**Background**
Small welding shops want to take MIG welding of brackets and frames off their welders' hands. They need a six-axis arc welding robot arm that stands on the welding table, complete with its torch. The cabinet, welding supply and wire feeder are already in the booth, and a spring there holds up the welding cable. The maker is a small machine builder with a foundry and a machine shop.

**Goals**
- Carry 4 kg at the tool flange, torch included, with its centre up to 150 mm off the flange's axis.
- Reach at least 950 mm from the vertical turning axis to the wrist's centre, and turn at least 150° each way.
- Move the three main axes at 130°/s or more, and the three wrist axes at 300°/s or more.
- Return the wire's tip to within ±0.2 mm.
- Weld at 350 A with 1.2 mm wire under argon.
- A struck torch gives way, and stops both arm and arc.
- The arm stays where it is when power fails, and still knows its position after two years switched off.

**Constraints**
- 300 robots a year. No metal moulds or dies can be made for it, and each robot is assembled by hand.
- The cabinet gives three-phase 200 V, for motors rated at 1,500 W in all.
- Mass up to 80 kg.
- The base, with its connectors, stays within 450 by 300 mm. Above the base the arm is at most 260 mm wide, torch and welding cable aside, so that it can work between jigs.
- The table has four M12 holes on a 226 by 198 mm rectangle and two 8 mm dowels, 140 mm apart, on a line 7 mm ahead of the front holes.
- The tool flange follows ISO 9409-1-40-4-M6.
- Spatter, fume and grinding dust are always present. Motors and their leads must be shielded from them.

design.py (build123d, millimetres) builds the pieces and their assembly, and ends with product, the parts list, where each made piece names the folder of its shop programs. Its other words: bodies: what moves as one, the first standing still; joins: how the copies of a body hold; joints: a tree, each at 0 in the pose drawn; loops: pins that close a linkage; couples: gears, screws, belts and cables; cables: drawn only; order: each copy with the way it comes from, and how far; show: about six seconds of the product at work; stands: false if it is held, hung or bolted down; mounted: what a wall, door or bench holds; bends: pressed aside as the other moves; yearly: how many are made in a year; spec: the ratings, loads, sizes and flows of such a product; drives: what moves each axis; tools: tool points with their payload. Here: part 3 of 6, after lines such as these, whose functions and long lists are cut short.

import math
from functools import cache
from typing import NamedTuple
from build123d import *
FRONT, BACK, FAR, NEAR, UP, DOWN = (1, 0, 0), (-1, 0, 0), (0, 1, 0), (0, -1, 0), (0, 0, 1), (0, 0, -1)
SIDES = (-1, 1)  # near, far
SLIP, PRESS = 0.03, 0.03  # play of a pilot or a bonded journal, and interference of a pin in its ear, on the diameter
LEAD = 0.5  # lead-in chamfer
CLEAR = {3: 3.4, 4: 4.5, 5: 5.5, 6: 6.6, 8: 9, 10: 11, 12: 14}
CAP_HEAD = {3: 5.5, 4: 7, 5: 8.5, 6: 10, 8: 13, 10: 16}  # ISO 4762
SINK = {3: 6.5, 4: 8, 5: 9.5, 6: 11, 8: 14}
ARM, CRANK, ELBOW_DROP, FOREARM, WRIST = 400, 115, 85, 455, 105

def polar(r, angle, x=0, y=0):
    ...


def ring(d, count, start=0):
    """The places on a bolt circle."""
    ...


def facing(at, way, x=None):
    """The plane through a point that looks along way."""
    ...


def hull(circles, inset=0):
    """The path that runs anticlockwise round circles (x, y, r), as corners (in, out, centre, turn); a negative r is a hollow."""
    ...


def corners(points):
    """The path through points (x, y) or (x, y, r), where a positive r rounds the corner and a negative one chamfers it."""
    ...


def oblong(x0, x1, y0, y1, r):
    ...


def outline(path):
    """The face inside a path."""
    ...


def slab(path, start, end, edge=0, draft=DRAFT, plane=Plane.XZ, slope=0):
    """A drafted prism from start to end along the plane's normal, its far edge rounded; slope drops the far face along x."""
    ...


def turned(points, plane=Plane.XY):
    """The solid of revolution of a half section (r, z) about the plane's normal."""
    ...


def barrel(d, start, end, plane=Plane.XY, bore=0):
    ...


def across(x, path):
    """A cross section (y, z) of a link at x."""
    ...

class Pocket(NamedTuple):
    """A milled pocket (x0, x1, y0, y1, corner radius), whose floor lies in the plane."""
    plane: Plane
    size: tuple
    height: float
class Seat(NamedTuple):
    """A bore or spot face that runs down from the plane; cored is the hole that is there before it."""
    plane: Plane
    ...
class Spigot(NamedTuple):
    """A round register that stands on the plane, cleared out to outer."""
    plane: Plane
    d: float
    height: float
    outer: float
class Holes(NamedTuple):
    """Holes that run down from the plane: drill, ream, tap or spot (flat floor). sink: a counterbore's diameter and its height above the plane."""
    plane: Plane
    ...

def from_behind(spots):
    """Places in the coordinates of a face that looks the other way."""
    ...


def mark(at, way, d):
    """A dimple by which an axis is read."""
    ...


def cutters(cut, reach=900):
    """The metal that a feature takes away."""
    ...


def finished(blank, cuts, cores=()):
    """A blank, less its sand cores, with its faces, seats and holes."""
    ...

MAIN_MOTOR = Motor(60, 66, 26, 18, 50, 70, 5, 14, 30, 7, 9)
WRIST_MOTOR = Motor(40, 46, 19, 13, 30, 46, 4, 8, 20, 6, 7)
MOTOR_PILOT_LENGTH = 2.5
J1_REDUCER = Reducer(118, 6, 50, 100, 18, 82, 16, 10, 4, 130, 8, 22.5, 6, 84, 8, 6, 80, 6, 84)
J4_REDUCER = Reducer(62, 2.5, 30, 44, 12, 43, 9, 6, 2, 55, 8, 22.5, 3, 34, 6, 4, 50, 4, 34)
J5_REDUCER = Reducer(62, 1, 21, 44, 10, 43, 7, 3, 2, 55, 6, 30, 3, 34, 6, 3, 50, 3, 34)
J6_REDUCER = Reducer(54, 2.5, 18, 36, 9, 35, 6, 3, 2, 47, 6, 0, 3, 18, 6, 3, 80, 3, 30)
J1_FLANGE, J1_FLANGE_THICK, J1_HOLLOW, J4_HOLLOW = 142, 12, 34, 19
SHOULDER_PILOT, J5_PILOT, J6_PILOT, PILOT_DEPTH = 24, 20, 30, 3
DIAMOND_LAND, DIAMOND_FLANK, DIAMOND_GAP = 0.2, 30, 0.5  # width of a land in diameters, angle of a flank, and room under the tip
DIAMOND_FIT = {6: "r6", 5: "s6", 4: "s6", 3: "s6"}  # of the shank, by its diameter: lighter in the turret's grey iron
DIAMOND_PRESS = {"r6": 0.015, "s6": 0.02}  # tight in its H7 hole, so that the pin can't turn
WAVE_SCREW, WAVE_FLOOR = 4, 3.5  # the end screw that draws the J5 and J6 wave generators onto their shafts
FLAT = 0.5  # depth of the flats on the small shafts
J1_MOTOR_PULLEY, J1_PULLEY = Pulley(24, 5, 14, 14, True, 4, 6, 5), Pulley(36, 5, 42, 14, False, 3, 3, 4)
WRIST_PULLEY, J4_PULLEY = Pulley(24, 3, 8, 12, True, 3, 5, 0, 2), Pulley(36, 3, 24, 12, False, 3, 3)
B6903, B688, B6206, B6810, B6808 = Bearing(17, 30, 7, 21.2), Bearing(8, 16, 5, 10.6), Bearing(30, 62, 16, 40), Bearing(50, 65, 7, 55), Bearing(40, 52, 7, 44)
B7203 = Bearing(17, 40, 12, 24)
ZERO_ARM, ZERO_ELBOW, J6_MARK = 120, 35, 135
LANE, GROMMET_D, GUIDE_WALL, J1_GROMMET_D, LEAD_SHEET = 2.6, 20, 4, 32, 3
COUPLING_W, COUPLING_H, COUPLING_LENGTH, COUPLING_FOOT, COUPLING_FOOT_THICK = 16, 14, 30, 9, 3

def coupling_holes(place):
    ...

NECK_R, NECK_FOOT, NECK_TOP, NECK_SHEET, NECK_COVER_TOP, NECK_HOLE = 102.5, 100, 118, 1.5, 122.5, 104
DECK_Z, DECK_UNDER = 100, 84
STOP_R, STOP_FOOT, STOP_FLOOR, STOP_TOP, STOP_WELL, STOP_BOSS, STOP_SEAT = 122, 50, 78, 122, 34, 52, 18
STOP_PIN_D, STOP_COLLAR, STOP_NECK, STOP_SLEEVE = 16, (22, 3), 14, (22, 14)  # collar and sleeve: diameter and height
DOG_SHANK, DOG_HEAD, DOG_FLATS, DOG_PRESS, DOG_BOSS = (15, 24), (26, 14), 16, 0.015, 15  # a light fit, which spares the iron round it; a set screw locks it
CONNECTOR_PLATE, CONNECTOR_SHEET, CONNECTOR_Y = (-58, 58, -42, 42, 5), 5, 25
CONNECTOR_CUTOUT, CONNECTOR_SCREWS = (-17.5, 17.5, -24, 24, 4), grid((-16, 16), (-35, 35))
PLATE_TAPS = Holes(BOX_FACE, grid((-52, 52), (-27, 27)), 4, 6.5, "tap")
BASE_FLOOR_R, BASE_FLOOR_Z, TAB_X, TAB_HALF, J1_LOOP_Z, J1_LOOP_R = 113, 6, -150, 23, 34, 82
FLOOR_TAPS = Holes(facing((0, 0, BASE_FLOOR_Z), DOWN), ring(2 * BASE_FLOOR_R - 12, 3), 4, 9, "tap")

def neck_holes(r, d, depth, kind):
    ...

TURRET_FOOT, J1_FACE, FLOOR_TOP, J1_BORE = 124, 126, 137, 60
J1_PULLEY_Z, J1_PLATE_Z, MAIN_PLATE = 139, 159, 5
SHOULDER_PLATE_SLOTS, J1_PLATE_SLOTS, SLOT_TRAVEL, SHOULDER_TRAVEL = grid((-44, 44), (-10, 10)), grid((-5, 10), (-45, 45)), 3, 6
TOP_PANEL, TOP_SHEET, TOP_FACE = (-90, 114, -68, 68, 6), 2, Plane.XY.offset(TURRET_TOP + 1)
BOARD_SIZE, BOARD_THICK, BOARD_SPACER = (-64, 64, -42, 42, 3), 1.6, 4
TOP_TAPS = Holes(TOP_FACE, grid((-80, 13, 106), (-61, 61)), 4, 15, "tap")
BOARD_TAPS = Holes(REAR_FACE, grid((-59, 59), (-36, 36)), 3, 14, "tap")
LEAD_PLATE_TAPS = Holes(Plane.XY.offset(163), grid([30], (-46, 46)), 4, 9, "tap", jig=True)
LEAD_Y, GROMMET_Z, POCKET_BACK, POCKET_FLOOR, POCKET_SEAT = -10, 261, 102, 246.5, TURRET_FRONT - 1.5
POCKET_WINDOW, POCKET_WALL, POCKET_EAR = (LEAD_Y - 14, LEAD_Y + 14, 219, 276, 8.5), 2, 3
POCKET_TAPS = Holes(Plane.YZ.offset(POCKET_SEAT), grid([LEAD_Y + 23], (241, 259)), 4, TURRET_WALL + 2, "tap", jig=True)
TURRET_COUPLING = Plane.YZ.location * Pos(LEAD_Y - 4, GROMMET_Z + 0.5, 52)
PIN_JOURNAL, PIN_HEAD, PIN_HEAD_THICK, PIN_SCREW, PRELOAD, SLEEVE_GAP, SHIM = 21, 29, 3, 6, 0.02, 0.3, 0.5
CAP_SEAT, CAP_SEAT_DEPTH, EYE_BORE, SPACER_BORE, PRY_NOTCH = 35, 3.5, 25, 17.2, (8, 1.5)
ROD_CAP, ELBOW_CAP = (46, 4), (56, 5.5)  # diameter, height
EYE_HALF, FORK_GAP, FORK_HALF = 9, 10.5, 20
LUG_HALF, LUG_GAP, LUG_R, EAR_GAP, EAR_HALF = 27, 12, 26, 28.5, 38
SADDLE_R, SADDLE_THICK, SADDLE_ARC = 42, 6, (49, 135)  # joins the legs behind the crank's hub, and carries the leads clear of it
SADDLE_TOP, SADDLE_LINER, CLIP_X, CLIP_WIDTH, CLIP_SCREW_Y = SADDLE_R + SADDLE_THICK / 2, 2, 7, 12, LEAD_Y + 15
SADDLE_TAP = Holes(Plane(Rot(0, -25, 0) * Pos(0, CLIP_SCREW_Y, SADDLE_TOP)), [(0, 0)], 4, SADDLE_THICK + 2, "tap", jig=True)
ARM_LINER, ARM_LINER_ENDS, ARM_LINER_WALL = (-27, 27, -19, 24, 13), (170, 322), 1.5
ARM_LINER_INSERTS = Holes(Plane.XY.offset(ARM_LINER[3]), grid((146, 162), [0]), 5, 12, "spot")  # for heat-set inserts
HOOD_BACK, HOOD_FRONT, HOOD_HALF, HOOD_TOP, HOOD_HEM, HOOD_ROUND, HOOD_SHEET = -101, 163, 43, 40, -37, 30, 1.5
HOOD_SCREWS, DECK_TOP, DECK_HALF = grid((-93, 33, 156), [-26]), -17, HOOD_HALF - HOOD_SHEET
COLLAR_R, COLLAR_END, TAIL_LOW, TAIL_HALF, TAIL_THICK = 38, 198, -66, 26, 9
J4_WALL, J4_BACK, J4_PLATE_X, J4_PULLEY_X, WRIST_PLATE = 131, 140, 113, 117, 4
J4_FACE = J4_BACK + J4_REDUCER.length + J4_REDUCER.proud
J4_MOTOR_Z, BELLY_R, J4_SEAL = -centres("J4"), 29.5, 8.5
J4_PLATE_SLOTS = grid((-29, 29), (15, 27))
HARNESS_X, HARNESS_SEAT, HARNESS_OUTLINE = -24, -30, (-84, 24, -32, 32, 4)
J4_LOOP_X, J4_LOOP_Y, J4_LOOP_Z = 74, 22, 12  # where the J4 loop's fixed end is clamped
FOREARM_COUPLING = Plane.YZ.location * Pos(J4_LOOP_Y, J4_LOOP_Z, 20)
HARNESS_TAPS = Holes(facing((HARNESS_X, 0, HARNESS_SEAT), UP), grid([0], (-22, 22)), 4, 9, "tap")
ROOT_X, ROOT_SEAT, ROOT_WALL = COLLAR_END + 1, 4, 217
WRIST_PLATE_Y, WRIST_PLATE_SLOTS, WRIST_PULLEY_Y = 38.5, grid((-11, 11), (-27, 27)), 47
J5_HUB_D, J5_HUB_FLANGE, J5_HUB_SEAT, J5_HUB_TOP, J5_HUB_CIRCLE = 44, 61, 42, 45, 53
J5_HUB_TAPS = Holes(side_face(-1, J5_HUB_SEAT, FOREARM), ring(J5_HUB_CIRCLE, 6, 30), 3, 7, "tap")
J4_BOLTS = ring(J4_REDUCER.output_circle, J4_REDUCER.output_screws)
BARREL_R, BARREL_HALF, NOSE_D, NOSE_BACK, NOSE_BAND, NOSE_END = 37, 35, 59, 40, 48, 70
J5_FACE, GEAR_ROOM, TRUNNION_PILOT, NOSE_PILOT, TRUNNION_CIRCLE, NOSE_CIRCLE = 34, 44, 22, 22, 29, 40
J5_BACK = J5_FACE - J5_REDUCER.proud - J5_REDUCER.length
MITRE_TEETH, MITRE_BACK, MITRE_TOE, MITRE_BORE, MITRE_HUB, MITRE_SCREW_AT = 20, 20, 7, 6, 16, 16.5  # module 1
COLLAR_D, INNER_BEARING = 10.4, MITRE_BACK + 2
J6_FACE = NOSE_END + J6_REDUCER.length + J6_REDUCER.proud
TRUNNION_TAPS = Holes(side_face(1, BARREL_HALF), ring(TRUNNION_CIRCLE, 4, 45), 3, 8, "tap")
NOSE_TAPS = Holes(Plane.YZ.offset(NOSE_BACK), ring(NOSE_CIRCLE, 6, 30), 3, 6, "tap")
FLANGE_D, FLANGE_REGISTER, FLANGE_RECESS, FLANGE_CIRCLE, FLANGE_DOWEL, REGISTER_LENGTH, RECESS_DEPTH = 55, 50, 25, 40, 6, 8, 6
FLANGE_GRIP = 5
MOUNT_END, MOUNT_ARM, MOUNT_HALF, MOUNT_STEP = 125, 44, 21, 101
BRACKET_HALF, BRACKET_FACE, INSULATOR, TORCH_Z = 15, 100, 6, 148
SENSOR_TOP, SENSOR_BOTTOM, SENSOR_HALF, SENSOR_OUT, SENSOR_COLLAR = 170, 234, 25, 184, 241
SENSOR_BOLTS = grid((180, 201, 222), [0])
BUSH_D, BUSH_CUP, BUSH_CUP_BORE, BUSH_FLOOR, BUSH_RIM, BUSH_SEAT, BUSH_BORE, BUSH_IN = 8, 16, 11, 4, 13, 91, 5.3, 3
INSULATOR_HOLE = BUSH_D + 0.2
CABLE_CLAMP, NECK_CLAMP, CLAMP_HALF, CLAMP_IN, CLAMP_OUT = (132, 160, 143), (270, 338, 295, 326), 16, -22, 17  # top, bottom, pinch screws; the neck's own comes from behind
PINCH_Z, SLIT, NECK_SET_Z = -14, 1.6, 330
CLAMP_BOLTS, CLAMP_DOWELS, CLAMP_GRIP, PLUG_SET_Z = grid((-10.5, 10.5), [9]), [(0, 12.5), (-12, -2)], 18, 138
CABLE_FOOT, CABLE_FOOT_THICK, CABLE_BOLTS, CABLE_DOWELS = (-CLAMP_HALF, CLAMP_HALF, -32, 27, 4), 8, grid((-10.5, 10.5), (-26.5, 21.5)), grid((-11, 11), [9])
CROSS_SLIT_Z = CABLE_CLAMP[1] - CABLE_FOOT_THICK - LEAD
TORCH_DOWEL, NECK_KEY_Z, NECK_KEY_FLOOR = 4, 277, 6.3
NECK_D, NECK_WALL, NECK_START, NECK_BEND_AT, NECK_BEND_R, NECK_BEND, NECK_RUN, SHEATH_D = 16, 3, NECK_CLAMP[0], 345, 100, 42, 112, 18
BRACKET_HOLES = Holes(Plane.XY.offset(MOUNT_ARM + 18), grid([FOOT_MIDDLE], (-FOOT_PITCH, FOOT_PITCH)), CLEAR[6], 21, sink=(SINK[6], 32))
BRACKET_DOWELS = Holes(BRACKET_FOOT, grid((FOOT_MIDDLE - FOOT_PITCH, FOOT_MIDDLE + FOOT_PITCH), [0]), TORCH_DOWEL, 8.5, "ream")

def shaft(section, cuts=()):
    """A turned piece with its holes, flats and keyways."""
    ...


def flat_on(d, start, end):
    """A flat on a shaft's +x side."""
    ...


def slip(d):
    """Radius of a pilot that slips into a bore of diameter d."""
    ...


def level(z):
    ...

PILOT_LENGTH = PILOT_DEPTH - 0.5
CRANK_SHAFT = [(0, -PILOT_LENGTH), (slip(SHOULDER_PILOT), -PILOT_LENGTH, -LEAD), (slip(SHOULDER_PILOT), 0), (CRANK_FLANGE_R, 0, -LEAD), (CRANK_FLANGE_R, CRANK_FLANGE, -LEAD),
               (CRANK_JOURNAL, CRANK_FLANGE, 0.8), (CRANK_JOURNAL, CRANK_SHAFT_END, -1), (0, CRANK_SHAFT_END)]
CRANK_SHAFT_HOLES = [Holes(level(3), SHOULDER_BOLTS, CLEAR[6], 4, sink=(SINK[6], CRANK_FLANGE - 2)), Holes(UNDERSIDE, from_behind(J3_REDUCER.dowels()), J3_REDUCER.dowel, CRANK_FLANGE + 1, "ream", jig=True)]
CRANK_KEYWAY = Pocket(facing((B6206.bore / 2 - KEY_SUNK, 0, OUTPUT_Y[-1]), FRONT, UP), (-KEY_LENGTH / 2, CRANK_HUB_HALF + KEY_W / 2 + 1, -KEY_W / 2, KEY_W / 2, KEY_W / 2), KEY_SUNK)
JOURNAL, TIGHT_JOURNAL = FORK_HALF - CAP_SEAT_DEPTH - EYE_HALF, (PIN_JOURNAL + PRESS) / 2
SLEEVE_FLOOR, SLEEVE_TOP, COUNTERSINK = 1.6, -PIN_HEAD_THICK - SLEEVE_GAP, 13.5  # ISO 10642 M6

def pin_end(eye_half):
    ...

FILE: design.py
def pin_section(eye_half):
    return [(0, -PIN_HEAD_THICK), (PIN_HEAD / 2, -PIN_HEAD_THICK, -LEAD), (PIN_HEAD / 2, 0, -0.3), (TIGHT_JOURNAL, 0), (TIGHT_JOURNAL, JOURNAL, -LEAD), (B6903.journal, JOURNAL),
            (B6903.journal, pin_end(eye_half), -LEAD), (0, pin_end(eye_half))]


def pin_tap(eye_half):
    return Holes(level(pin_end(eye_half)), [(0, 0)], PIN_SCREW, 14, "tap")


def spacer_section(eye_half, bearing):
    """Takes the pin screw's pull from one inner ring to the other, and centres itself in the eye."""
    half, bore, end, rim = eye_half - bearing.width - PRELOAD / 2, SPACER_BORE / 2, PIN_JOURNAL / 2, EYE_BORE / 2 - 0.2
    return [(bore, -half, -0.3), (end, -half), (end, LEAD - half), (rim, LEAD - half), (rim, half - LEAD), (end, half - LEAD), (end, half), (bore, half, -0.3)]


def cap_section(d, height):
    spigot, inside = (CAP_SEAT + 0.08) / 2, PIN_HEAD / 2 + 1
    return [(0, 0.3), (inside, 0.3), (inside, 0.3 - CAP_SEAT_DEPTH), (spigot, 0.3 - CAP_SEAT_DEPTH, -LEAD), (spigot, 0), (d / 2, 0), (d / 2, height - 1.5, 2), (d / 4, height, 40), (0, height)]


PIN_SLEEVE = [(COUNTERSINK / 2, SLEEVE_TOP), (PIN_HEAD / 2, SLEEVE_TOP, -LEAD), (PIN_HEAD / 2, -SLEEVE_GAP, -0.3), (TIGHT_JOURNAL, -SLEEVE_GAP), (TIGHT_JOURNAL, JOURNAL, -0.3), (B6903.bore / 2, JOURNAL, -0.3),
              (B6903.bore / 2, SLEEVE_FLOOR), (CLEAR[6] / 2, SLEEVE_FLOOR), (CLEAR[6] / 2, SLEEVE_TOP + (COUNTERSINK - CLEAR[6]) / 2)]
J4_BEARING_X, J4_SHAFT_END, J4_TUBE_D, J4_TUBE_BORE, OUTPUT_LAP = COLLAR_END - J4_SEAL - B6810.width, ROOT_X + ROOT_SEAT - J4_FACE, 17, 14.5, 1.5
J4_TUBE_RIM, J4_TUBE_NECK = 12, J4_SHAFT_END - 2  # the tube's flange is shut in between shaft and front forearm
J4_SHAFT = [(J4_TUBE_D / 2, 0, -LEAD), (J4_REDUCER.output / 2, 0), (J4_REDUCER.output / 2, -OUTPUT_LAP, -0.3), (27, -OUTPUT_LAP, -LEAD), (27, J4_BEARING_X - J4_FACE), (B6810.journal, J4_BEARING_X - J4_FACE),
            (B6810.journal, COLLAR_END - J4_FACE), (slip(B6810.bore), ROOT_X - J4_FACE), (slip(B6810.bore), J4_SHAFT_END, -LEAD),
            (J4_TUBE_RIM, J4_SHAFT_END), (J4_TUBE_RIM, J4_TUBE_NECK), (J4_TUBE_D / 2, J4_TUBE_NECK, -LEAD)]
J4_SHAFT_HOLES = [Holes(level(J4_SHAFT_END), J4_BOLTS, CLEAR[4], J4_SHAFT_END + 1), Holes(level(J4_SHAFT_END), J4_REDUCER.dowels(), J4_REDUCER.dowel, J4_SHAFT_END + 1, "ream")]
J4_TUBE_BACK = J4_PULLEY_X - 3 - J4_FACE
J4_TUBE = [(J4_TUBE_BORE / 2, J4_TUBE_BACK, -LEAD), (J4_TUBE_D / 2 - 0.1, J4_TUBE_BACK, -0.3), (J4_TUBE_D / 2 - 0.1, J4_TUBE_NECK), (J4_TUBE_RIM - 0.2, J4_TUBE_NECK),
           (J4_TUBE_RIM - 0.2, J4_SHAFT_END - 0.2), (J4_TUBE_BORE / 2, J4_SHAFT_END - 0.2, -LEAD)]
SMALL_SHOULDER = 7  # radius between two small bearings


def bearing_bore(low, high, mouth=0):
    """The bore of a pair of 688 bearings, from its top down."""
    r, w = B688.tight_seat / 2, B688.width
    return [(r, high + mouth, -0.3), (r, high - w), (SMALL_SHOULDER, high - w), (SMALL_SHOULDER, low + w), (r, low + w), (r, low, -0.3)]


J5_STEP, J5_TOP = J5_HUB_SEAT - J5_FACE, J5_HUB_TOP - J5_FACE
J5_HUB = [(slip(J5_PILOT), -PILOT_LENGTH, -0.3), (slip(J5_PILOT), 0), (slip(J5_HUB_D), 0, -LEAD), (slip(J5_HUB_D), J5_STEP), (J5_HUB_FLANGE / 2, J5_STEP, -0.3), (J5_HUB_FLANGE / 2, J5_TOP, -0.3), *bearing_bore(-PILOT_LENGTH, J5_TOP)]

J5_HUB_HOLES = [Holes(level(J5_STEP), ring(J5_REDUCER.output_circle, J5_REDUCER.output_screws), CLEAR[3], J5_STEP + 1, sink=(SINK[3], J5_TOP - J5_STEP + 1)), Holes(level(J5_TOP), J5_HUB_TAPS.spots, CLEAR[3], J5_TOP - J5_STEP + 1),
                Holes(level(J5_TOP), J5_REDUCER.dowels(), J5_REDUCER.dowel, J5_TOP + 1, "ream")]
TRUNNION_IN, TRUNNION_TOP, TRUNNION_LIP = INNER_BEARING - BARREL_HALF, J5_HUB_TOP - BARREL_HALF, 1.5
TRUNNION = [(slip(TRUNNION_PILOT), TRUNNION_IN, -LEAD), (slip(TRUNNION_PILOT), 0), (slip(B6808.bore), 0, -LEAD), (slip(B6808.bore), TRUNNION_TOP), (B6808.inner / 2, TRUNNION_TOP), (B6808.inner / 2, TRUNNION_TOP + TRUNNION_LIP, -0.3),
            *bearing_bore(TRUNNION_IN, TRUNNION_TOP, TRUNNION_LIP)]
TRUNNION_HOLES = [Holes(level(6), TRUNNION_TAPS.spots, CLEAR[3], 7, sink=(SINK[3], TRUNNION_TOP - 3))]
NOSE_BEARING = NOSE_END - PILOT_DEPTH
WRIST_NOSE = [(slip(NOSE_PILOT), INNER_BEARING, -LEAD), (slip(NOSE_PILOT), NOSE_BACK), (NOSE_D / 2 - 0.7, NOSE_BACK, -LEAD), (NOSE_D / 2 - 0.7, NOSE_BAND), (NOSE_D / 2, NOSE_BAND), (NOSE_D / 2, NOSE_END, 2),
              (J6_PILOT / 2, NOSE_END, -LEAD), (J6_PILOT / 2, NOSE_BEARING), *bearing_bore(INNER_BEARING, NOSE_BEARING)]
NOSE_HOLES = [Holes(level(NOSE_BACK + 11), NOSE_TAPS.spots, CLEAR[3], 12, sink=(SINK[3], NOSE_END - NOSE_BACK - 10)), Holes(level(NOSE_END), J6_REDUCER.bolts(), J6_REDUCER.screw, 7, "tap"),
              mark((*polar(NOSE_D / 2, J6_MARK), NOSE_END - 7), (*polar(1, J6_MARK), 0), 2.5)]
SMALL_R, PULLEY_END = slip(B688.bore), WRIST_PULLEY_Y + WRIST_PULLEY.width
J5_SHAFT_IN, J5_SHAFT_OUT, J6_SHAFT_END = J5_BACK + 0.5 + WAVE_FLOOR - J5_FACE, PULLEY_END - J5_FACE, J6_FACE - J6_REDUCER.output_length - WAVE_FLOOR
J5_END_TAP, J6_END_TAP = (Holes(plane, [(0, 0)], WAVE_SCREW, 10, "tap") for plane in (facing((0, 0, J5_SHAFT_IN), DOWN), level(J6_SHAFT_END)))
J5_SHAFT = [(0, J5_SHAFT_IN), (slip(B688.bore), J5_SHAFT_IN, -LEAD), (slip(B688.bore), -PILOT_LENGTH - 2), (COLLAR_D / 2, -PILOT_LENGTH - 2), (COLLAR_D / 2, -PILOT_LENGTH), (SMALL_R, -PILOT_LENGTH), (SMALL_R, J5_SHAFT_OUT, -LEAD), (0, J5_SHAFT_OUT)]
J5_SHAFT_FLATS = [flat_on(B688.bore, J5_SHAFT_IN - 2, J5_SHAFT_IN + J5_REDUCER.wave + 1), flat_on(B688.bore, J5_SHAFT_OUT - WRIST_PULLEY.width, J5_SHAFT_OUT + 2)]


def gear_shaft(end):
    return [(0, MITRE_TOE), (slip(MITRE_BORE), MITRE_TOE, -0.3), (slip(MITRE_BORE), MITRE_BACK), (COLLAR_D / 2, MITRE_BACK), (COLLAR_D / 2, INNER_BEARING), (SMALL_R, INNER_BEARING), (SMALL_R, end, -LEAD), (0, end)]


GEAR_FLAT = flat_on(MITRE_BORE, MITRE_TOE - 2, MITRE_BACK - 1)
CROSS_SHAFT_FLATS, J6_SHAFT_FLATS = [GEAR_FLAT, flat_on(B688.bore, WRIST_PULLEY_Y, PULLEY_END + 2)], [GEAR_FLAT, flat_on(B688.bore, NOSE_END + 2, J6_SHAFT_END + 3)]
FLANGE_FACE = WRIST - J6_FACE
TOOL_FLANGE = [(0, 0), (J6_REDUCER.output / 2, 0), (J6_REDUCER.output / 2, -OUTPUT_LAP, -0.3), (FLANGE_D / 2, -OUTPUT_LAP, -LEAD), (FLANGE_D / 2, FLANGE_FACE - REGISTER_LENGTH, -0.3), (slip(FLANGE_REGISTER), FLANGE_FACE - REGISTER_LENGTH),
               (slip(FLANGE_REGISTER), FLANGE_FACE, -LEAD), (FLANGE_RECESS / 2, FLANGE_FACE, -LEAD), (FLANGE_RECESS / 2, FLANGE_FACE - RECESS_DEPTH), (0, FLANGE_FACE - RECESS_DEPTH)]
TOOL_BOLTS, TOOL_DOWEL = ring(FLANGE_CIRCLE, 4, 45), [(0, FLANGE_CIRCLE / 2)]
TOOL_FLANGE_HOLES = [Holes(level(FLANGE_GRIP), ring(J6_REDUCER.output_circle, J6_REDUCER.output_screws), CLEAR[3], FLANGE_GRIP + 1, sink=(SINK[3], FLANGE_FACE - RECESS_DEPTH - FLANGE_GRIP + 1)),
                     Holes(level(FLANGE_FACE), TOOL_BOLTS, 6, FLANGE_FACE + OUTPUT_LAP + 2, "tap"), Holes(level(FLANGE_FACE), TOOL_DOWEL, FLANGE_DOWEL, 6, "ream"),
                     Holes(level(FLANGE_FACE), J6_REDUCER.dowels(), J6_REDUCER.dowel, FLANGE_FACE + 1, "ream"), mark((*polar(FLANGE_D / 2, J6_MARK), 1.5), (*polar(1, J6_MARK), 0), 2.5)]
BUSH_END = BUSH_SEAT - BRACKET_FACE - INSULATOR - BUSH_IN + 0.5
SENSOR_BUSH = [(BUSH_BORE / 2, BUSH_END), (slip(BUSH_D), BUSH_END, -LEAD), (slip(BUSH_D), 0), (BUSH_CUP / 2, 0), (BUSH_CUP / 2, BUSH_RIM, -0.3), (BUSH_CUP_BORE / 2, BUSH_RIM), (BUSH_CUP_BORE / 2, BUSH_FLOOR), (BUSH_BORE / 2, BUSH_FLOOR)]
STOP_HEIGHT = STOP_TOP - STOP_FLOOR
STOP_SHOULDER = STOP_HEIGHT - STOP_SLEEVE[1]
STOP_PIN = [(0, STOP_FOOT - STOP_FLOOR), ((STOP_SEAT + PRESS) / 2, STOP_FOOT - STOP_FLOOR, -1), ((STOP_SEAT + PRESS) / 2, 0), (STOP_COLLAR[0] / 2, 0), (STOP_COLLAR[0] / 2, STOP_COLLAR[1], -0.3),
            (STOP_PIN_D / 2, STOP_COLLAR[1], 2), (STOP_PIN_D / 2, STOP_SHOULDER), (STOP_NECK / 2, STOP_SHOULDER), (STOP_NECK / 2, STOP_HEIGHT, -LEAD), (0, STOP_HEIGHT)]
STOP_PIN_TAP = Holes(level(STOP_HEIGHT), [(0, 0)], 6, 9, "tap")  # for the puller
STOP_DOG = [(0, -DOG_SHANK[1]), ((DOG_SHANK[0] + DOG_PRESS) / 2, -DOG_SHANK[1], -1), ((DOG_SHANK[0] + DOG_PRESS) / 2, 0), (DOG_HEAD[0] / 2, 0), (DOG_HEAD[0] / 2, DOG_HEAD[1], -1), (0, DOG_HEAD[1])]
DOG_CUTS = [Pocket(level(-LEAD), (-DOG_HEAD[0] + 8, DOG_HEAD[0] - 8, *sorted((s * DOG_FLATS / 2, s * (DOG_FLATS / 2 + 14))), 6.5), DOG_HEAD[1] + LEAD) for s in SIDES]


def make_stop_pin():
    return shaft(STOP_PIN, [STOP_PIN_TAP])


def make_stop_dog():
    return shaft(STOP_DOG, DOG_CUTS)


def make_crank_shaft():
    return shaft(CRANK_SHAFT, [*CRANK_SHAFT_HOLES, CRANK_KEYWAY])


def make_rod_pin():
    return shaft(pin_section(EYE_HALF), [pin_tap(EYE_HALF)])


def make_elbow_pin():
    return shaft(pin_section(LUG_HALF), [pin_tap(LUG_HALF)])


def make_pin_sleeve():
    return shaft(PIN_SLEEVE)


def make_rod_spacer():
    return shaft(spacer_section(EYE_HALF, B6903))


def make_elbow_spacer():
    return shaft(spacer_section(LUG_HALF, B7203))


def make_rod_cap():
    return shaft(cap_section(*ROD_CAP))


def make_elbow_cap():
    return shaft(cap_section(*ELBOW_CAP))


def make_j4_shaft():
    return shaft(J4_SHAFT, J4_SHAFT_HOLES)


def make_j4_cable_tube():
    return shaft(J4_TUBE)


def make_j5_hub():
    return shaft(J5_HUB, J5_HUB_HOLES)


def make_j5_input_shaft():
    return shaft(J5_SHAFT, [*J5_SHAFT_FLATS, J5_END_TAP])


def make_wrist_trunnion():
    return shaft(TRUNNION, TRUNNION_HOLES)


def make_j6_cross_shaft():
    return shaft(gear_shaft(PULLEY_END), CROSS_SHAFT_FLATS)


def make_j6_input_shaft():
    return shaft(gear_shaft(J6_SHAFT_END), [*J6_SHAFT_FLATS, J6_END_TAP])


def make_wrist_nose():
    return shaft(WRIST_NOSE, NOSE_HOLES)


def make_tool_flange():
    return shaft(TOOL_FLANGE, TOOL_FLANGE_HOLES)


def make_sensor_bush():
    return shaft(SENSOR_BUSH)


# ---------------------------------------------------------------- sheet pieces
class Plate(NamedTuple):
    """A flat piece on z = 0: its outline, windows, round holes (x, y, d) and the holes that are drilled or tapped in a jig."""
    thick: float
    path: list
    windows: list = ()
    holes: list = ()
    taps: Holes = None


def flat_piece(plate):
    with BuildPart() as part:
        with BuildSketch():
            add(outline(plate.path))
            for window in plate.windows:
                add(outline(window), mode=Mode.SUBTRACT)
            for x, y, d in plate.holes:
                with Locations((x, y)):
                    Circle(d / 2, mode=Mode.SUBTRACT)
        extrude(amount=plate.thick)
        if plate.taps:
            add(cutters(plate.taps), mode=Mode.SUBTRACT)
    return part.part


def motor_bolts(motor):
    return ring(motor.circle, 4, 45)


def motor_plate(motor, thick, path, slots, screw, along, travel=SLOT_TRAVEL):
    """Carries a motor by its pilot and four screws, and slides in its slots to tension the belt."""
    dx, dy = (travel / 2 * v for v in along)
    return Plate(thick, path, [hull([(x - dx, y - dy, CLEAR[screw] / 2), (x + dx, y + dy, CLEAR[screw] / 2)]) for x, y in slots], [(0, 0, motor.pilot + 0.3)],
                 Holes(level(thick), motor_bolts(motor), motor.screw, thick + 2, "tap", jig=True))


def clearance(holes):
    return [(x, y, CLEAR[holes.d]) for x, y in holes.spots]


J1_MOTOR_PLATE = motor_plate(MAIN_MOTOR, MAIN_PLATE, corners([(-30, -31, 4), (-14, -52.5, 6), (19, -52.5, 6), (30, -31, 4), (30, 31, 4), (19, 52.5, 6), (-14, 52.5, 6), (-30, 31, 4)]), J1_PLATE_SLOTS, 5, (1, 0))
SHOULDER_MOTOR_PLATE = motor_plate(MAIN_MOTOR, MAIN_PLATE, corners([(-30, -32, 6), (30, -32, 6), (54, -17, 6), (54, 17, 6), (30, 32, 6), (-30, 32, 6), (-54, 17, 6), (-54, -17, 6)]), SHOULDER_PLATE_SLOTS, 5, (1, 0), SHOULDER_TRAVEL)
J4_MOTOR_PLATE = motor_plate(WRIST_MOTOR, WRIST_PLATE, corners([(-20.5, -20.5, 6), (20.5, -20.5, 6), (20.5, 8, 2), (34, 8, 3), (34, 33.5, 3), (22, 33.5, 3), (16, 22, 4), (-16, 22, 4), (-22, 33.5, 3), (-34, 33.5, 3), (-34, 8, 3), (-20.5, 8, 2)]), J4_PLATE_SLOTS, 4, (0, 1))
WRIST_MOTOR_PLATE = motor_plate(WRIST_MOTOR, WRIST_PLATE, oblong(-22, 22, -31.5, 31.5, 5), WRIST_PLATE_SLOTS, 3, (1, 0))
TOP_PANEL_PLATE = Plate(TOP_SHEET, oblong(*TOP_PANEL), holes=clearance(TOP_TAPS))
CONNECTOR_TAPS = Holes(level(CONNECTOR_SHEET), [(s * CONNECTOR_Y + x, y) for s in SIDES for x, y in CONNECTOR_SCREWS], 4, CONNECTOR_SHEET + 2, "tap", jig=True)
CONNECTOR_PANEL = Plate(CONNECTOR_SHEET, oblong(*CONNECTOR_PLATE), [oblong(s * CONNECTOR_Y + CONNECTOR_CUTOUT[0], s * CONNECTOR_Y + CONNECTOR_CUTOUT[1], *CONNECTOR_CUTOUT[2:]) for s in SIDES], clearance(PLATE_TAPS), CONNECTOR_TAPS)
SENSOR_INSULATOR = Plate(INSULATOR, oblong(SENSOR_TOP, SENSOR_BOTTOM + 6, -20, 20, 5), holes=[(x, y, INSULATOR_HOLE) for x, y in SENSOR_BOLTS])
BEND_RADIUS, BEND_K = LEAD_SHEET, 0.38
TAB_BEND, TAB_ALLOWANCE = TAB_X + BEND_RADIUS, math.pi / 2 * (BEND_RADIUS + BEND_K * LEAD_SHEET)
TAB_HOLE_X = TAB_BEND - TAB_ALLOWANCE - (J1_LOOP_Z - BASE_FLOOR_Z - BEND_RADIUS)
TAB_ROOT = math.sqrt((BASE_FLOOR_R + 10) ** 2 - (TAB_HALF + 10) ** 2) + 0.1
BASE_FLOOR = Plate(LEAD_SHEET, hull([(0, 0, BASE_FLOOR_R), (-TAB_ROOT, TAB_HALF + 10, -10), *[(TAB_HOLE_X - TAB_HALF + 10, s * (TAB_HALF - 10), 10) for s in SIDES[::-1]], (-TAB_ROOT, -TAB_HALF - 10, -10)]),
                   holes=[(TAB_HOLE_X, 0, J1_GROMMET_D), *clearance(FLOOR_TAPS)])  # in the flat
J1_LEAD_PLATE = Plate(LEAD_SHEET, hull([(0, 0, J1_GROMMET_D / 2 + 5), *[(x, y, 6) for x, y in LEAD_PLATE_TAPS.spots]]), holes=[(0, 0, J1_GROMMET_D), *clearance(LEAD_PLATE_TAPS)])
BATTERY_BOARD = Plate(BOARD_THICK, oblong(*BOARD_SIZE), holes=[(x, y, 3.2) for x, y in BOARD_TAPS.spots])


def make_j1_motor_plate():
    return flat_piece(J1_MOTOR_PLATE)


def make_shoulder_motor_plate():
    return flat_piece(SHOULDER_MOTOR_PLATE)


def make_j4_motor_plate():
    return flat_piece(J4_MOTOR_PLATE)


def make_wrist_motor_plate():
    return flat_piece(WRIST_MOTOR_PLATE)


def make_top_panel():
    return flat_piece(TOP_PANEL_PLATE)


def make_connector_plate():
    return flat_piece(CONNECTOR_PANEL)


def make_sensor_insulator():
    return flat_piece(SENSOR_INSULATOR)


def make_base_floor():
    flat, hinge = flat_piece(BASE_FLOOR), Axis((TAB_BEND, 0, LEAD_SHEET + BEND_RADIUS), FAR)
    with BuildPart() as part:
        add(flat.split(Plane.YZ.offset(TAB_BEND)))
        revolve(part.faces().sort_by(Axis.X)[0], hinge, 90)
        add(flat.split(Plane.YZ.offset(TAB_BEND - TAB_ALLOWANCE), Keep.BOTTOM).moved(Pos(TAB_ALLOWANCE, 0, 0)).rotate(hinge, 90))
    return part.part


def make_j1_lead_plate():
    return flat_piece(J1_LEAD_PLATE)


def make_battery_board():
    return flat_piece(BATTERY_BOARD)


def make_forearm_hood():
    with BuildPart() as part:
        with BuildSketch(Plane.YZ.offset(HOOD_BACK)):
            for inset, mode in ((0, Mode.ADD), (HOOD_SHEET, Mode.SUBTRACT)):
                half, top, r = HOOD_HALF - inset, HOOD_TOP - inset, HOOD_ROUND - inset
                add(outline(corners([(-half, HOOD_HEM), (half, HOOD_HEM), (half, top, r), (-half, top, r)])), mode=mode)
        extrude(amount=HOOD_FRONT - HOOD_BACK)
        with Locations(*[Plane.XZ.location * Pos(x, z) for x, z in HOOD_SCREWS]):
            Cylinder(CLEAR[4] / 2, 3 * HOOD_HALF, mode=Mode.SUBTRACT)
    return part.part


NECK_COVER_BEND, NECK_COVER_HEM = 3, NECK_FOOT + 1
NECK_COVER_HOLES = neck_holes(NECK_R + NECK_SHEET, CLEAR[4], NECK_SHEET + 1, "drill")


def make_neck_cover():
    out, under = NECK_R + NECK_SHEET, NECK_COVER_TOP - NECK_SHEET
    return shaft([(NECK_HOLE / 2, under), (NECK_R, under, NECK_COVER_BEND), (NECK_R, NECK_COVER_HEM), (out, NECK_COVER_HEM), (out, NECK_COVER_TOP, NECK_COVER_BEND + NECK_SHEET), (NECK_HOLE / 2, NECK_COVER_TOP)], NECK_COVER_HOLES)


# ---------------------------------------------------------------- guides for the leads
J1_TUBE_TAPS = Holes(facing((0, 0, -J1_REDUCER.proud - J1_REDUCER.length), DOWN), ring(58, 4, 45), 4, 8, "tap")
J1_TUBE_FLANGE, J1_TUBE_BORE, J1_TUBE_LENGTH = 4, 28, 87


def make_j1_cable_tube():
    inner, outer = J1_TUBE_BORE / 2, J1_HOLLOW / 2 - 1
    return shaft([(inner, -J1_TUBE_FLANGE, 3), (35, -J1_TUBE_FLANGE, 1), (35, 0), (outer, 0), (outer, J1_TUBE_LENGTH, 0.8), (inner, J1_TUBE_LENGTH, 1)], [Holes(level(0), J1_TUBE_TAPS.spots, CLEAR[4], J1_TUBE_FLANGE + 1)])


def make_lead_pocket():
    """Its floor slopes over the J3 motor, and runs on behind it as the coupling's shelf."""
    y0, y1, z0, z1, r = POCKET_WINDOW
    front, (shelf, _, height) = POCKET_SEAT + POCKET_EAR, TURRET_COUPLING.position

    def body(inset, back):
        floor, foot = POCKET_FLOOR + inset, 148 + inset / 2
        side = corners([(back, floor), (foot - POCKET_FLOOR + z0, floor, 10), (foot + 5, z0 + inset - 5), (front, z0 + inset - 5), (front, z1), (back, z1)])
        return extrude(across(back, oblong(y0 + inset, y1 - inset, z0 + inset, z1 - inset, r - inset)), front - back, mode=Mode.PRIVATE) & slab(side, -y1, -y0, 0, 0)
    with BuildPart() as part:
        add(body(0.2, POCKET_BACK))
        extrude(across(POCKET_SEAT, oblong(y1 - 1, y1 + 15, 234, 266, 3)), POCKET_EAR)
        extrude(across(shelf, oblong(y0 + 0.2, y1 - 0.2, POCKET_FLOOR + 0.2, height - COUPLING_H / 2, 0)), POCKET_BACK - shelf)
        add(Solid.make_box(POCKET_BACK - shelf - COUPLING_LENGTH, GROMMET_D + 3.6, 8, Plane((shelf + COUPLING_LENGTH, LEAD_Y - GROMMET_D / 2 - 1.8, POCKET_FLOOR + 2.5))), mode=Mode.SUBTRACT)
        add([body(0.2 + POCKET_WALL, POCKET_BACK + GUIDE_WALL), barrel(GROMMET_D, 0, GUIDE_WALL, facing((POCKET_BACK, LEAD_Y, GROMMET_Z), FRONT))], mode=Mode.SUBTRACT)
        add([*cutters(Holes(Plane.YZ.offset(front), POCKET_TAPS.spots, CLEAR[4], POCKET_EAR, "spot")), *cutters(coupling_holes(TURRET_COUPLING))], mode=Mode.SUBTRACT)
    return part.part


def make_saddle_liner():
    """The J2 loop lays itself on it as the arm goes forward."""
    with BuildPart() as part:
        with BuildSketch(Plane.XZ.offset(-LEAD_Y + 11)):
            SlotArc(Edge.make_circle(SADDLE_TOP + SADDLE_LINER / 2, start_angle=92, end_angle=SADDLE_ARC[1] + 2), SADDLE_LINER)
        extrude(amount=LEAD_Y - 11 - CLIP_SCREW_Y - 6)
        add(barrel(9, SADDLE_LINER / 2, SADDLE_LINER + LEAD, SADDLE_TAP.plane))
        add(barrel(CLEAR[4], -1, SADDLE_LINER + LEAD, SADDLE_TAP.plane), mode=Mode.SUBTRACT)
    return part.part


def make_arm_liner():
    """Clamps the J3 loop in its floor, and keeps the loop's slack off the cast walls."""
    (y0, y1, z0, z1, r), (start, end), wall = ARM_LINER, ARM_LINER_ENDS, ARM_LINER_WALL
    tail = ARM_LINER_INSERTS.spots[0][0] - 7
    with BuildPart() as part:
        extrude(across(start, oblong(*ARM_LINER)), end - start)
        extrude(across(start + GUIDE_WALL, oblong(y0 + wall, y1 - wall, z0 + wall, z1 - wall, r - wall)), end - start, mode=Mode.SUBTRACT)
        fillet(part.faces().sort_by(Axis.X)[-1].edges(), 0.4 * wall)
        extrude(across(tail, oblong(-7, 7, z1 - 10, z1, 1)), start - tail)
        add([barrel(GROMMET_D, start, start + GUIDE_WALL, Plane.YZ), *cutters(ARM_LINER_INSERTS)], mode=Mode.SUBTRACT)
    return part.part


def make_harness_plate():
    """Shuts the elbow's cable way and clamps the J3 loop; its arm carries the forearm's coupling and clamps the J4 loop."""
    (start, y, z), top, wall = FOREARM_COUPLING.position, HARNESS_SEAT + GUIDE_WALL, J4_LOOP_X - GUIDE_WALL
    seat, eye = z - COUPLING_H / 2, GROMMET_D / 2 + 4
    arm = corners([(start - 10, top), (HARNESS_OUTLINE[1], top), (HARNESS_OUTLINE[1], -8, 6), (J4_LOOP_X, -8), (J4_LOOP_X, z - eye), (start + COUPLING_LENGTH + 6, z - eye), (start + COUPLING_LENGTH, seat), (start, seat)])
    with BuildPart() as part:
        extrude(level(HARNESS_SEAT) * outline(oblong(*HARNESS_OUTLINE)), GUIDE_WALL)
        add(slab(arm, -HARNESS_OUTLINE[3], COUPLING_W / 2 - y, 0, 0))
        extrude(across(start, oblong(y, y + COUPLING_W / 2 + COUPLING_FOOT, seat - 8, seat, 0)), COUPLING_LENGTH)
        extrude(across(wall, hull([(y, z, eye), (y - 6, -6, 2), (y + 8, -6, 2)])), GUIDE_WALL)
        add([barrel(GROMMET_D, wall, J4_LOOP_X, facing((0, y, z), FRONT)), barrel(GROMMET_D, HARNESS_SEAT, top, facing((HARNESS_X, 0, 0), UP))], mode=Mode.SUBTRACT)
        add([*cutters(Holes(HARNESS_TAPS.plane.offset(GUIDE_WALL), HARNESS_TAPS.spots, CLEAR[4], GUIDE_WALL, "spot")), *cutters(coupling_holes(FOREARM_COUPLING))], mode=Mode.SUBTRACT)
    return part.part


# ---------------------------------------------------------------- torch pieces
MOUNT_START = WRIST - REGISTER_LENGTH + 0.3
MOUNT_CORNER = math.sqrt((FLANGE_D / 2 + 9) ** 2 - (MOUNT_HALF + 9) ** 2) + 0.1
MOUNT_OUTLINE = hull([(0, 0, FLANGE_D / 2), (MOUNT_HALF + 9, MOUNT_CORNER, -9), (MOUNT_HALF - 2, MOUNT_ARM - 2, 2), (2 - MOUNT_HALF, MOUNT_ARM - 2, 2), (-MOUNT_HALF - 9, MOUNT_CORNER, -9)])
MOUNT_HOLES = Holes(level(MOUNT_END - 3), TOOL_BOLTS, CLEAR[6], MOUNT_END - WRIST, sink=(SINK[6], 4))
MOUNT_TAPS = Holes(facing((0, MOUNT_ARM, 0), FAR, UP), BRACKET_HOLES.spots, 6, 14, "tap")
MOUNT_SPARE_TAP = Holes(facing((0, 0, MOUNT_STEP), DOWN, BACK), [(15, 36)], 6, 8, "tap")  # for a cable clip; its screw stands in it
MOUNT_CUTS = [Spigot(facing((0, 0, MOUNT_STEP), DOWN), FLANGE_D + 0.2, MOUNT_STEP - MOUNT_START, 2 * MOUNT_ARM + 14), Seat(facing((0, 0, MOUNT_START), DOWN), FLANGE_REGISTER, WRIST - MOUNT_START, fit=True, lead=0.3),
              Holes(facing((0, 0, WRIST), DOWN, BACK), TOOL_DOWEL, FLANGE_DOWEL, 9, "ream"), MOUNT_HOLES, MOUNT_TAPS, MOUNT_SPARE_TAP, BRACKET_DOWELS._replace(plane=MOUNT_TAPS.plane)]

CLAMP_OUTLINE = corners([(-CLAMP_HALF, CLAMP_IN, 2), (CLAMP_HALF, CLAMP_IN, 2), (CLAMP_HALF, CLAMP_OUT, 8), (-CLAMP_HALF, CLAMP_OUT, 8)])
CLAMP_FOOT = {CABLE_CLAMP: facing((0, 0, CABLE_CLAMP[1]), DOWN, BACK), NECK_CLAMP: level(NECK_CLAMP[0])}  # the sensor's flanges, looking into the clamps
CLAMP_SET_TAP = {clamp: Holes(facing((s * CLAMP_HALF, 0, z), (s, 0, 0)), [(0, 0)], 4, CLAMP_HALF - NECK_D / 2 + 2, "tap") for clamp, s, z in ((CABLE_CLAMP, 1, PLUG_SET_Z), (NECK_CLAMP, -1, NECK_SET_Z))}
NECK_KEY_HOLE = Holes(facing((CLAMP_HALF, 0, NECK_KEY_Z), FRONT), [(0, 0)], TORCH_DOWEL, CLAMP_HALF - NECK_D / 2 + 1, "ream")


def make_tool_mount():
    with BuildPart() as blank:
        extrude(level(MOUNT_START) * outline(MOUNT_OUTLINE), MOUNT_END - MOUNT_START)
    return finished(blank.part, MOUNT_CUTS)


def clamp_cuts(clamp):
    (top, bottom, *pinches), foot = clamp, CLAMP_FOOT[clamp]
    sole = facing(foot.origin, -foot.z_dir, foot.x_dir)
    if clamp is CABLE_CLAMP:
        own = [Holes(sole, from_behind(CABLE_BOLTS), CLEAR[5], CABLE_FOOT_THICK + 1), Holes(sole, from_behind(CABLE_DOWELS), TORCH_DOWEL, 6.5, "ream")]
    else:
        own = [Holes(foot.offset(bottom - top), CLAMP_BOLTS, SINK[4], bottom - top - CLAMP_GRIP, "spot"), Holes(sole, from_behind(CLAMP_BOLTS), CLEAR[4], CLAMP_GRIP + 1),
               Holes(sole, from_behind(CLAMP_DOWELS), TORCH_DOWEL, 6.5, "ream"), NECK_KEY_HOLE]
    return [Holes(level(bottom), [(0, 0)], NECK_D, bottom - top + 1, "ream"), CLAMP_SET_TAP[clamp],
            *[cut for s, z in zip(SIDES, pinches) for cut in (
                Holes(facing((s * CLAMP_HALF, PINCH_Z, z), (s, 0, 0)), [(0, 0)], CLEAR[6], CLAMP_HALF - SLIT / 2), Holes(facing((0, PINCH_Z, z), (s, 0, 0)), [(0, 0)], 6, CLAMP_HALF + 2, "tap"))], *own]


def slit_clamp(clamp):
    top, bottom = clamp[:2]
    with BuildPart() as part:
        extrude(level(top) * outline(CLAMP_OUTLINE), bottom - top)
        if clamp is CABLE_CLAMP:
            extrude(level(bottom) * outline(oblong(*CABLE_FOOT)), -CABLE_FOOT_THICK)
            with Locations((0, 0, CROSS_SLIT_Z)):
                Box(CLAMP_HALF, 4 * CLAMP_HALF, SLIT, align=(Align.MIN, Align.CENTER, Align.MAX), mode=Mode.SUBTRACT)
        add([solid for cut in clamp_cuts(clamp) for solid in cutters(cut)], mode=Mode.SUBTRACT)
        with Locations((0, 0, top)):
            Box(SLIT, -CABLE_FOOT[2], bottom - top, align=(Align.CENTER, Align.MAX, Align.MIN), mode=Mode.SUBTRACT)
    return part.part


def make_cable_clamp():
    return slit_clamp(CABLE_CLAMP)


def make_neck_clamp():
    return slit_clamp(NECK_CLAMP)


# On the torch's axis z runs toward the arc and y away from the J6 axis.
BEND_END = (0, NECK_BEND_R * (math.cos(math.radians(NECK_BEND)) - 1), NECK_BEND_AT + NECK_BEND_R * math.sin(math.radians(NECK_BEND)))
NECK_END = Pos(BEND_END) * Rot(NECK_BEND, 0, 0) * Pos(0, 0, NECK_RUN)
HOLDER_THREAD, HOLDER_IN = 12, 16
NECK_TAP = Holes(Plane(NECK_END), [(0, 0)], HOLDER_THREAD, HOLDER_IN + 3, "tap")
NECK_KEYWAY = Pocket(facing((NECK_KEY_FLOOR, 0, 0), FRONT, UP), (NECK_START - TORCH_DOWEL, NECK_KEY_Z + TORCH_DOWEL, -TORCH_DOWEL / 2, TORCH_DOWEL / 2, TORCH_DOWEL / 2), NECK_D / 2 - NECK_KEY_FLOOR)
# The lead-in for the sensor's O-ring, to ISO 3601-2: a cone that opens wider than the ring, blended into the bore.
NECK_MOUTH_D, NECK_MOUTH_ANGLE, NECK_MOUTH_BLEND = 11, 15, 2
NECK_BORE_R = NECK_D / 2 - NECK_WALL
NECK_MOUTH_DEPTH = (NECK_MOUTH_D / 2 - NECK_BORE_R) / math.tan(math.radians(NECK_MOUTH_ANGLE))


def along_neck(d, bore, start, short):
    """A tube on the neck's path, from start to short of its end."""
    with BuildPart() as part:
        with BuildLine():
            straight = Line((0, 0, start), (0, 0, NECK_BEND_AT))
            TangentArc(straight @ 1, BEND_END, tangent=UP)
            Line(BEND_END, (NECK_END * Pos(0, 0, -short)).position)
        with BuildSketch(level(start)):
            Circle(d / 2)
            Circle(bore / 2, mode=Mode.SUBTRACT)
        sweep()
    return part.part


def make_torch_neck():
    with BuildPart() as part:
        add(along_neck(NECK_D, 2 * NECK_BORE_R, NECK_START, 0))
        add(turned([(0, 0), (NECK_MOUTH_D / 2, 0), (NECK_BORE_R, NECK_MOUTH_DEPTH), (0, NECK_MOUTH_DEPTH)], level(NECK_START)), mode=Mode.SUBTRACT)
        fillet(part.faces().filter_by(GeomType.CONE).edges().sort_by(Axis.Z)[-1], NECK_MOUTH_BLEND)
        add([barrel(HOLDER_THREAD, -NECK_TAP.depth, 0, NECK_TAP.plane), *cutters(NECK_KEYWAY)], mode=Mode.SUBTRACT)
    return part.part


# ---------------------------------------------------------------- bought pieces, drawn simply
SOCKET = {3: 2.5, 4: 3, 5: 4, 6: 5, 8: 6, 10: 8}
BUTTON_HEAD = {3: (5.7, 1.65), 4: (7.6, 2.2)}  # ISO 7380
WASHER = {5: (10, 1), 6: (12, 1.6)}  # captive on its screw, ISO 10644
RUN = 0.05  # running gap inside bought units


@cache
def screw(standard, d, length):
    tip = [(0, -length), (d / 2, -length, -0.12 * d)]
    with BuildPart() as part:
        if standard == "ISO4762":
            top, key = d, SOCKET[d]
            add(turned([*tip, (d / 2, 0), (CAP_HEAD[d] / 2, 0), (CAP_HEAD[d] / 2, top, -0.07 * d), (0, top)]))
        elif standard == "ISO10644":
            (washer, thick), key = WASHER[d], SOCKET[d]
            top = thick + d
            add(turned([(0, thick - length), (d / 2, thick - length, -0.12 * d), (d / 2, 0), (washer / 2, 0), (washer / 2, thick), (CAP_HEAD[d] / 2, thick), (CAP_HEAD[d] / 2, top, -0.07 * d), (0, top)]))
        elif standard == "ISO7380":
            (head, top), key = BUTTON_HEAD[d], d / 2 + 0.5
            add(turned([*tip, (d / 2, 0), (head / 2, 0), (head / 2, 0.15 * top), (0.45 * head, 0.4 * top), (0.22 * head, top), (0, top)]))
        elif standard == "ISO10642":
            top, key = 0, 2 * d / 3
            add(turned([*tip, (d / 2, -0.62 * d), (1.12 * d, 0), (0, 0)]))
        else:
            top, key = 0, d / 2
            add(turned([*tip, (d / 2, 0), (0, 0)]))
        with BuildSketch(level(top)):
            RegularPolygon(key / 2, 6, major_radius=False)
        extrude(amount=-0.3 * d if standard == "ISO7380" else -0.5 * d, mode=Mode.SUBTRACT)
    return part.part


def heat_insert(d, length):
    return barrel(d + 1, -length, 0, bore=d)


def dowel(d, length):
    return turned([(0, 0), (d / 2, 0, -0.1 * d), (d / 2, length, -0.1 * d), (0, length)])


def diamond_pin(d, length):
    """Its head, from z = 0 up, is relieved to two lands on the x axis; its shank is round."""
    r, land, head = (d + DIAMOND_PRESS[DIAMOND_FIT[d]]) / 2, DIAMOND_LAND * d / 2, DIAMOND_HEAD[d]
    edge = math.sqrt(slip(d) ** 2 - land ** 2)
    ridge = land + edge * math.tan(math.radians(DIAMOND_FLANK))
    with BuildPart() as part:
        add(turned([(0, 0), (slip(d), 0, -0.1 * d), (slip(d), head), (r, head), (r, length, -0.1 * d), (0, length)]))
        with BuildSketch():
            add(outline(corners([(-r, land), (-edge, land), (0, ridge), (edge, land), (r, land), (r, d), (-r, d)])))
            mirror(about=Plane.XZ)
        extrude(amount=head, mode=Mode.SUBTRACT)
    return part.part


@cache
def inner_ring(bearing):
    return barrel(bearing.inner, 0, bearing.width, bore=bearing.bore)


@cache
def outer_ring(bearing):
    r = bearing.inner / 2 + 0.2
    return turned([(r, 0), (bearing.d / 2, 0, -0.3), (bearing.d / 2, bearing.width, -0.3), (r, bearing.width)])


def shim(bearing):
    return barrel(bearing.d - 0.2, 0, SHIM, bore=bearing.d - 5)


def lip_seal(bore, d, width):
    """Its lip is drawn as moulded, smaller than the shaft that it presses on."""
    lip, r = min(1, (d - bore) / 5), bore / 2 - 0.12 * min(width, 4.5)
    return turned([(r, 0), (d / 2, 0), (d / 2, width), (d / 2 - lip, width), (d / 2 - lip, width / 2), (bore / 2 + lip, width / 2), (bore / 2 + lip, 0.8 * width), (r, 0.8 * width)])


def key_on(d, key, start, end):
    """A parallel key as it stands out of a shaft, on its +x side."""
    return Solid.make_box(1 + 0.4 * key, key, end - start, Plane((d / 2 - 1, -key / 2, start)))


def flat_off(d, start, end):
    return Solid.make_box(d, d, end - start, Plane((d / 2 - FLAT, -d / 2, start)))


def motor_section(motor):
    half = motor.square / 2
    relief = motor.square - (motor.circle - CAP_HEAD[motor.screw] - 1) / math.sqrt(2)
    return outline(oblong(-half, half, -half, half, -relief))


def power_socket(motor):
    """The middle of the socket for power and brake."""
    return 0, (motor.square + motor.socket) / 2, 7 - motor.stator


def encoder_socket(motor):
    return 0, (motor.square + motor.socket) / 2 - 4, -motor.stator - motor.brake - motor.encoder / 2


def motor_stator(motor):
    half, gap = motor.square / 2, motor.square / 4 + 0.3
    with BuildPart() as part:
        extrude(outline(oblong(-half, half, -half, half, motor.square / 9)), -motor.flange)
        extrude(motor_section(motor), -motor.stator)
        add(barrel(motor.pilot, 0, MOTOR_PILOT_LENGTH))
        with Locations(power_socket(motor)):
            Box(16, motor.socket, 12)
        add(turned([(0, MOTOR_PILOT_LENGTH), (motor.shaft / 2 + RUN, MOTOR_PILOT_LENGTH), (motor.shaft / 2 + RUN, -10), (gap, -10), (gap, 6 - motor.stator), (3 + RUN, 6 - motor.stator), (3 + RUN, -motor.stator), (0, -motor.stator)]), mode=Mode.SUBTRACT)
        add(cutters(Holes(level(0), motor_bolts(motor), CLEAR[motor.screw], motor.flange, "spot")), mode=Mode.SUBTRACT)
    return part.part


def motor_rotor(motor):
    r, core, hub = motor.shaft / 2, motor.square / 4, -motor.stator - motor.brake / 2
    end = -motor.stator - motor.brake - motor.encoder / 2
    with BuildPart() as part:
        add(turned([(0, motor.shaft_length), (r, motor.shaft_length, -0.3), (r, -10 - RUN), (core, -10 - RUN), (core, 6 + RUN - motor.stator), (3, 6 + RUN - motor.stator),
                    (3, hub + 1.5), (core, hub + 1.5), (core, hub - 1.5), (3, hub - 1.5), (3, end + 1), (core - 2, end + 1), (core - 2, end), (0, end)]))
        if motor is MAIN_MOTOR:
            add(key_on(motor.shaft, J1_MOTOR_PULLEY.key, motor.shaft_length - 18, motor.shaft_length - 1))
        else:
            add(flat_off(motor.shaft, 6, motor.shaft_length), mode=Mode.SUBTRACT)
    return part.part


def motor_brake(motor):
    top, hub = -motor.stator, -motor.stator - motor.brake / 2
    with BuildPart() as part:
        extrude(level(top) * motor_section(motor), -motor.brake)
        add([barrel(7, top - motor.brake, top), barrel(motor.square / 2 + 1, hub - 1.7, hub + 1.7)], mode=Mode.SUBTRACT)
    return part.part


def motor_encoder(motor):
    top, r = -motor.stator - motor.brake, motor.square / 2 - (6 if motor is MAIN_MOTOR else 2)
    with BuildPart() as part:
        add(turned([(r - 3, top), (r, top), (r, top - motor.encoder, 2), (0, top - motor.encoder), (0, top - motor.encoder + 4), (r - 3, top - motor.encoder + 4)]))
        with Locations(encoder_socket(motor)):
            Box(14, motor.socket + 8 if motor is MAIN_MOTOR else motor.socket + 4, 9)
    return part.part


def housing_holes(unit):
    spots, back, sunk = unit.bolts(), -unit.proud - unit.length, unit.screw + 0.2
    if unit is J1_REDUCER:
        return Holes(level(DECK_Z + J1_FLANGE_THICK - J1_FACE), spots, CLEAR[unit.screw], J1_FLANGE_THICK, "spot")
    plane = facing((0, 0, back + sunk), DOWN) if unit.nose else level(-unit.proud - sunk)
    return Holes(plane, spots, CLEAR[unit.screw], unit.length - sunk, "spot", sink=(CAP_HEAD[unit.screw] + 0.5, sunk))


def output_taps(unit):
    return Holes(level(0), ring(unit.output_circle, unit.output_screws, 22.5 * (unit.output_screws == 8)), unit.output_screw, unit.output_length - 1, "tap")


def dome_tap(unit):
    return Holes(facing((unit.circle / 2, 0, -unit.proud - unit.length), DOWN), [(0, 0)], 4, 10, "tap")
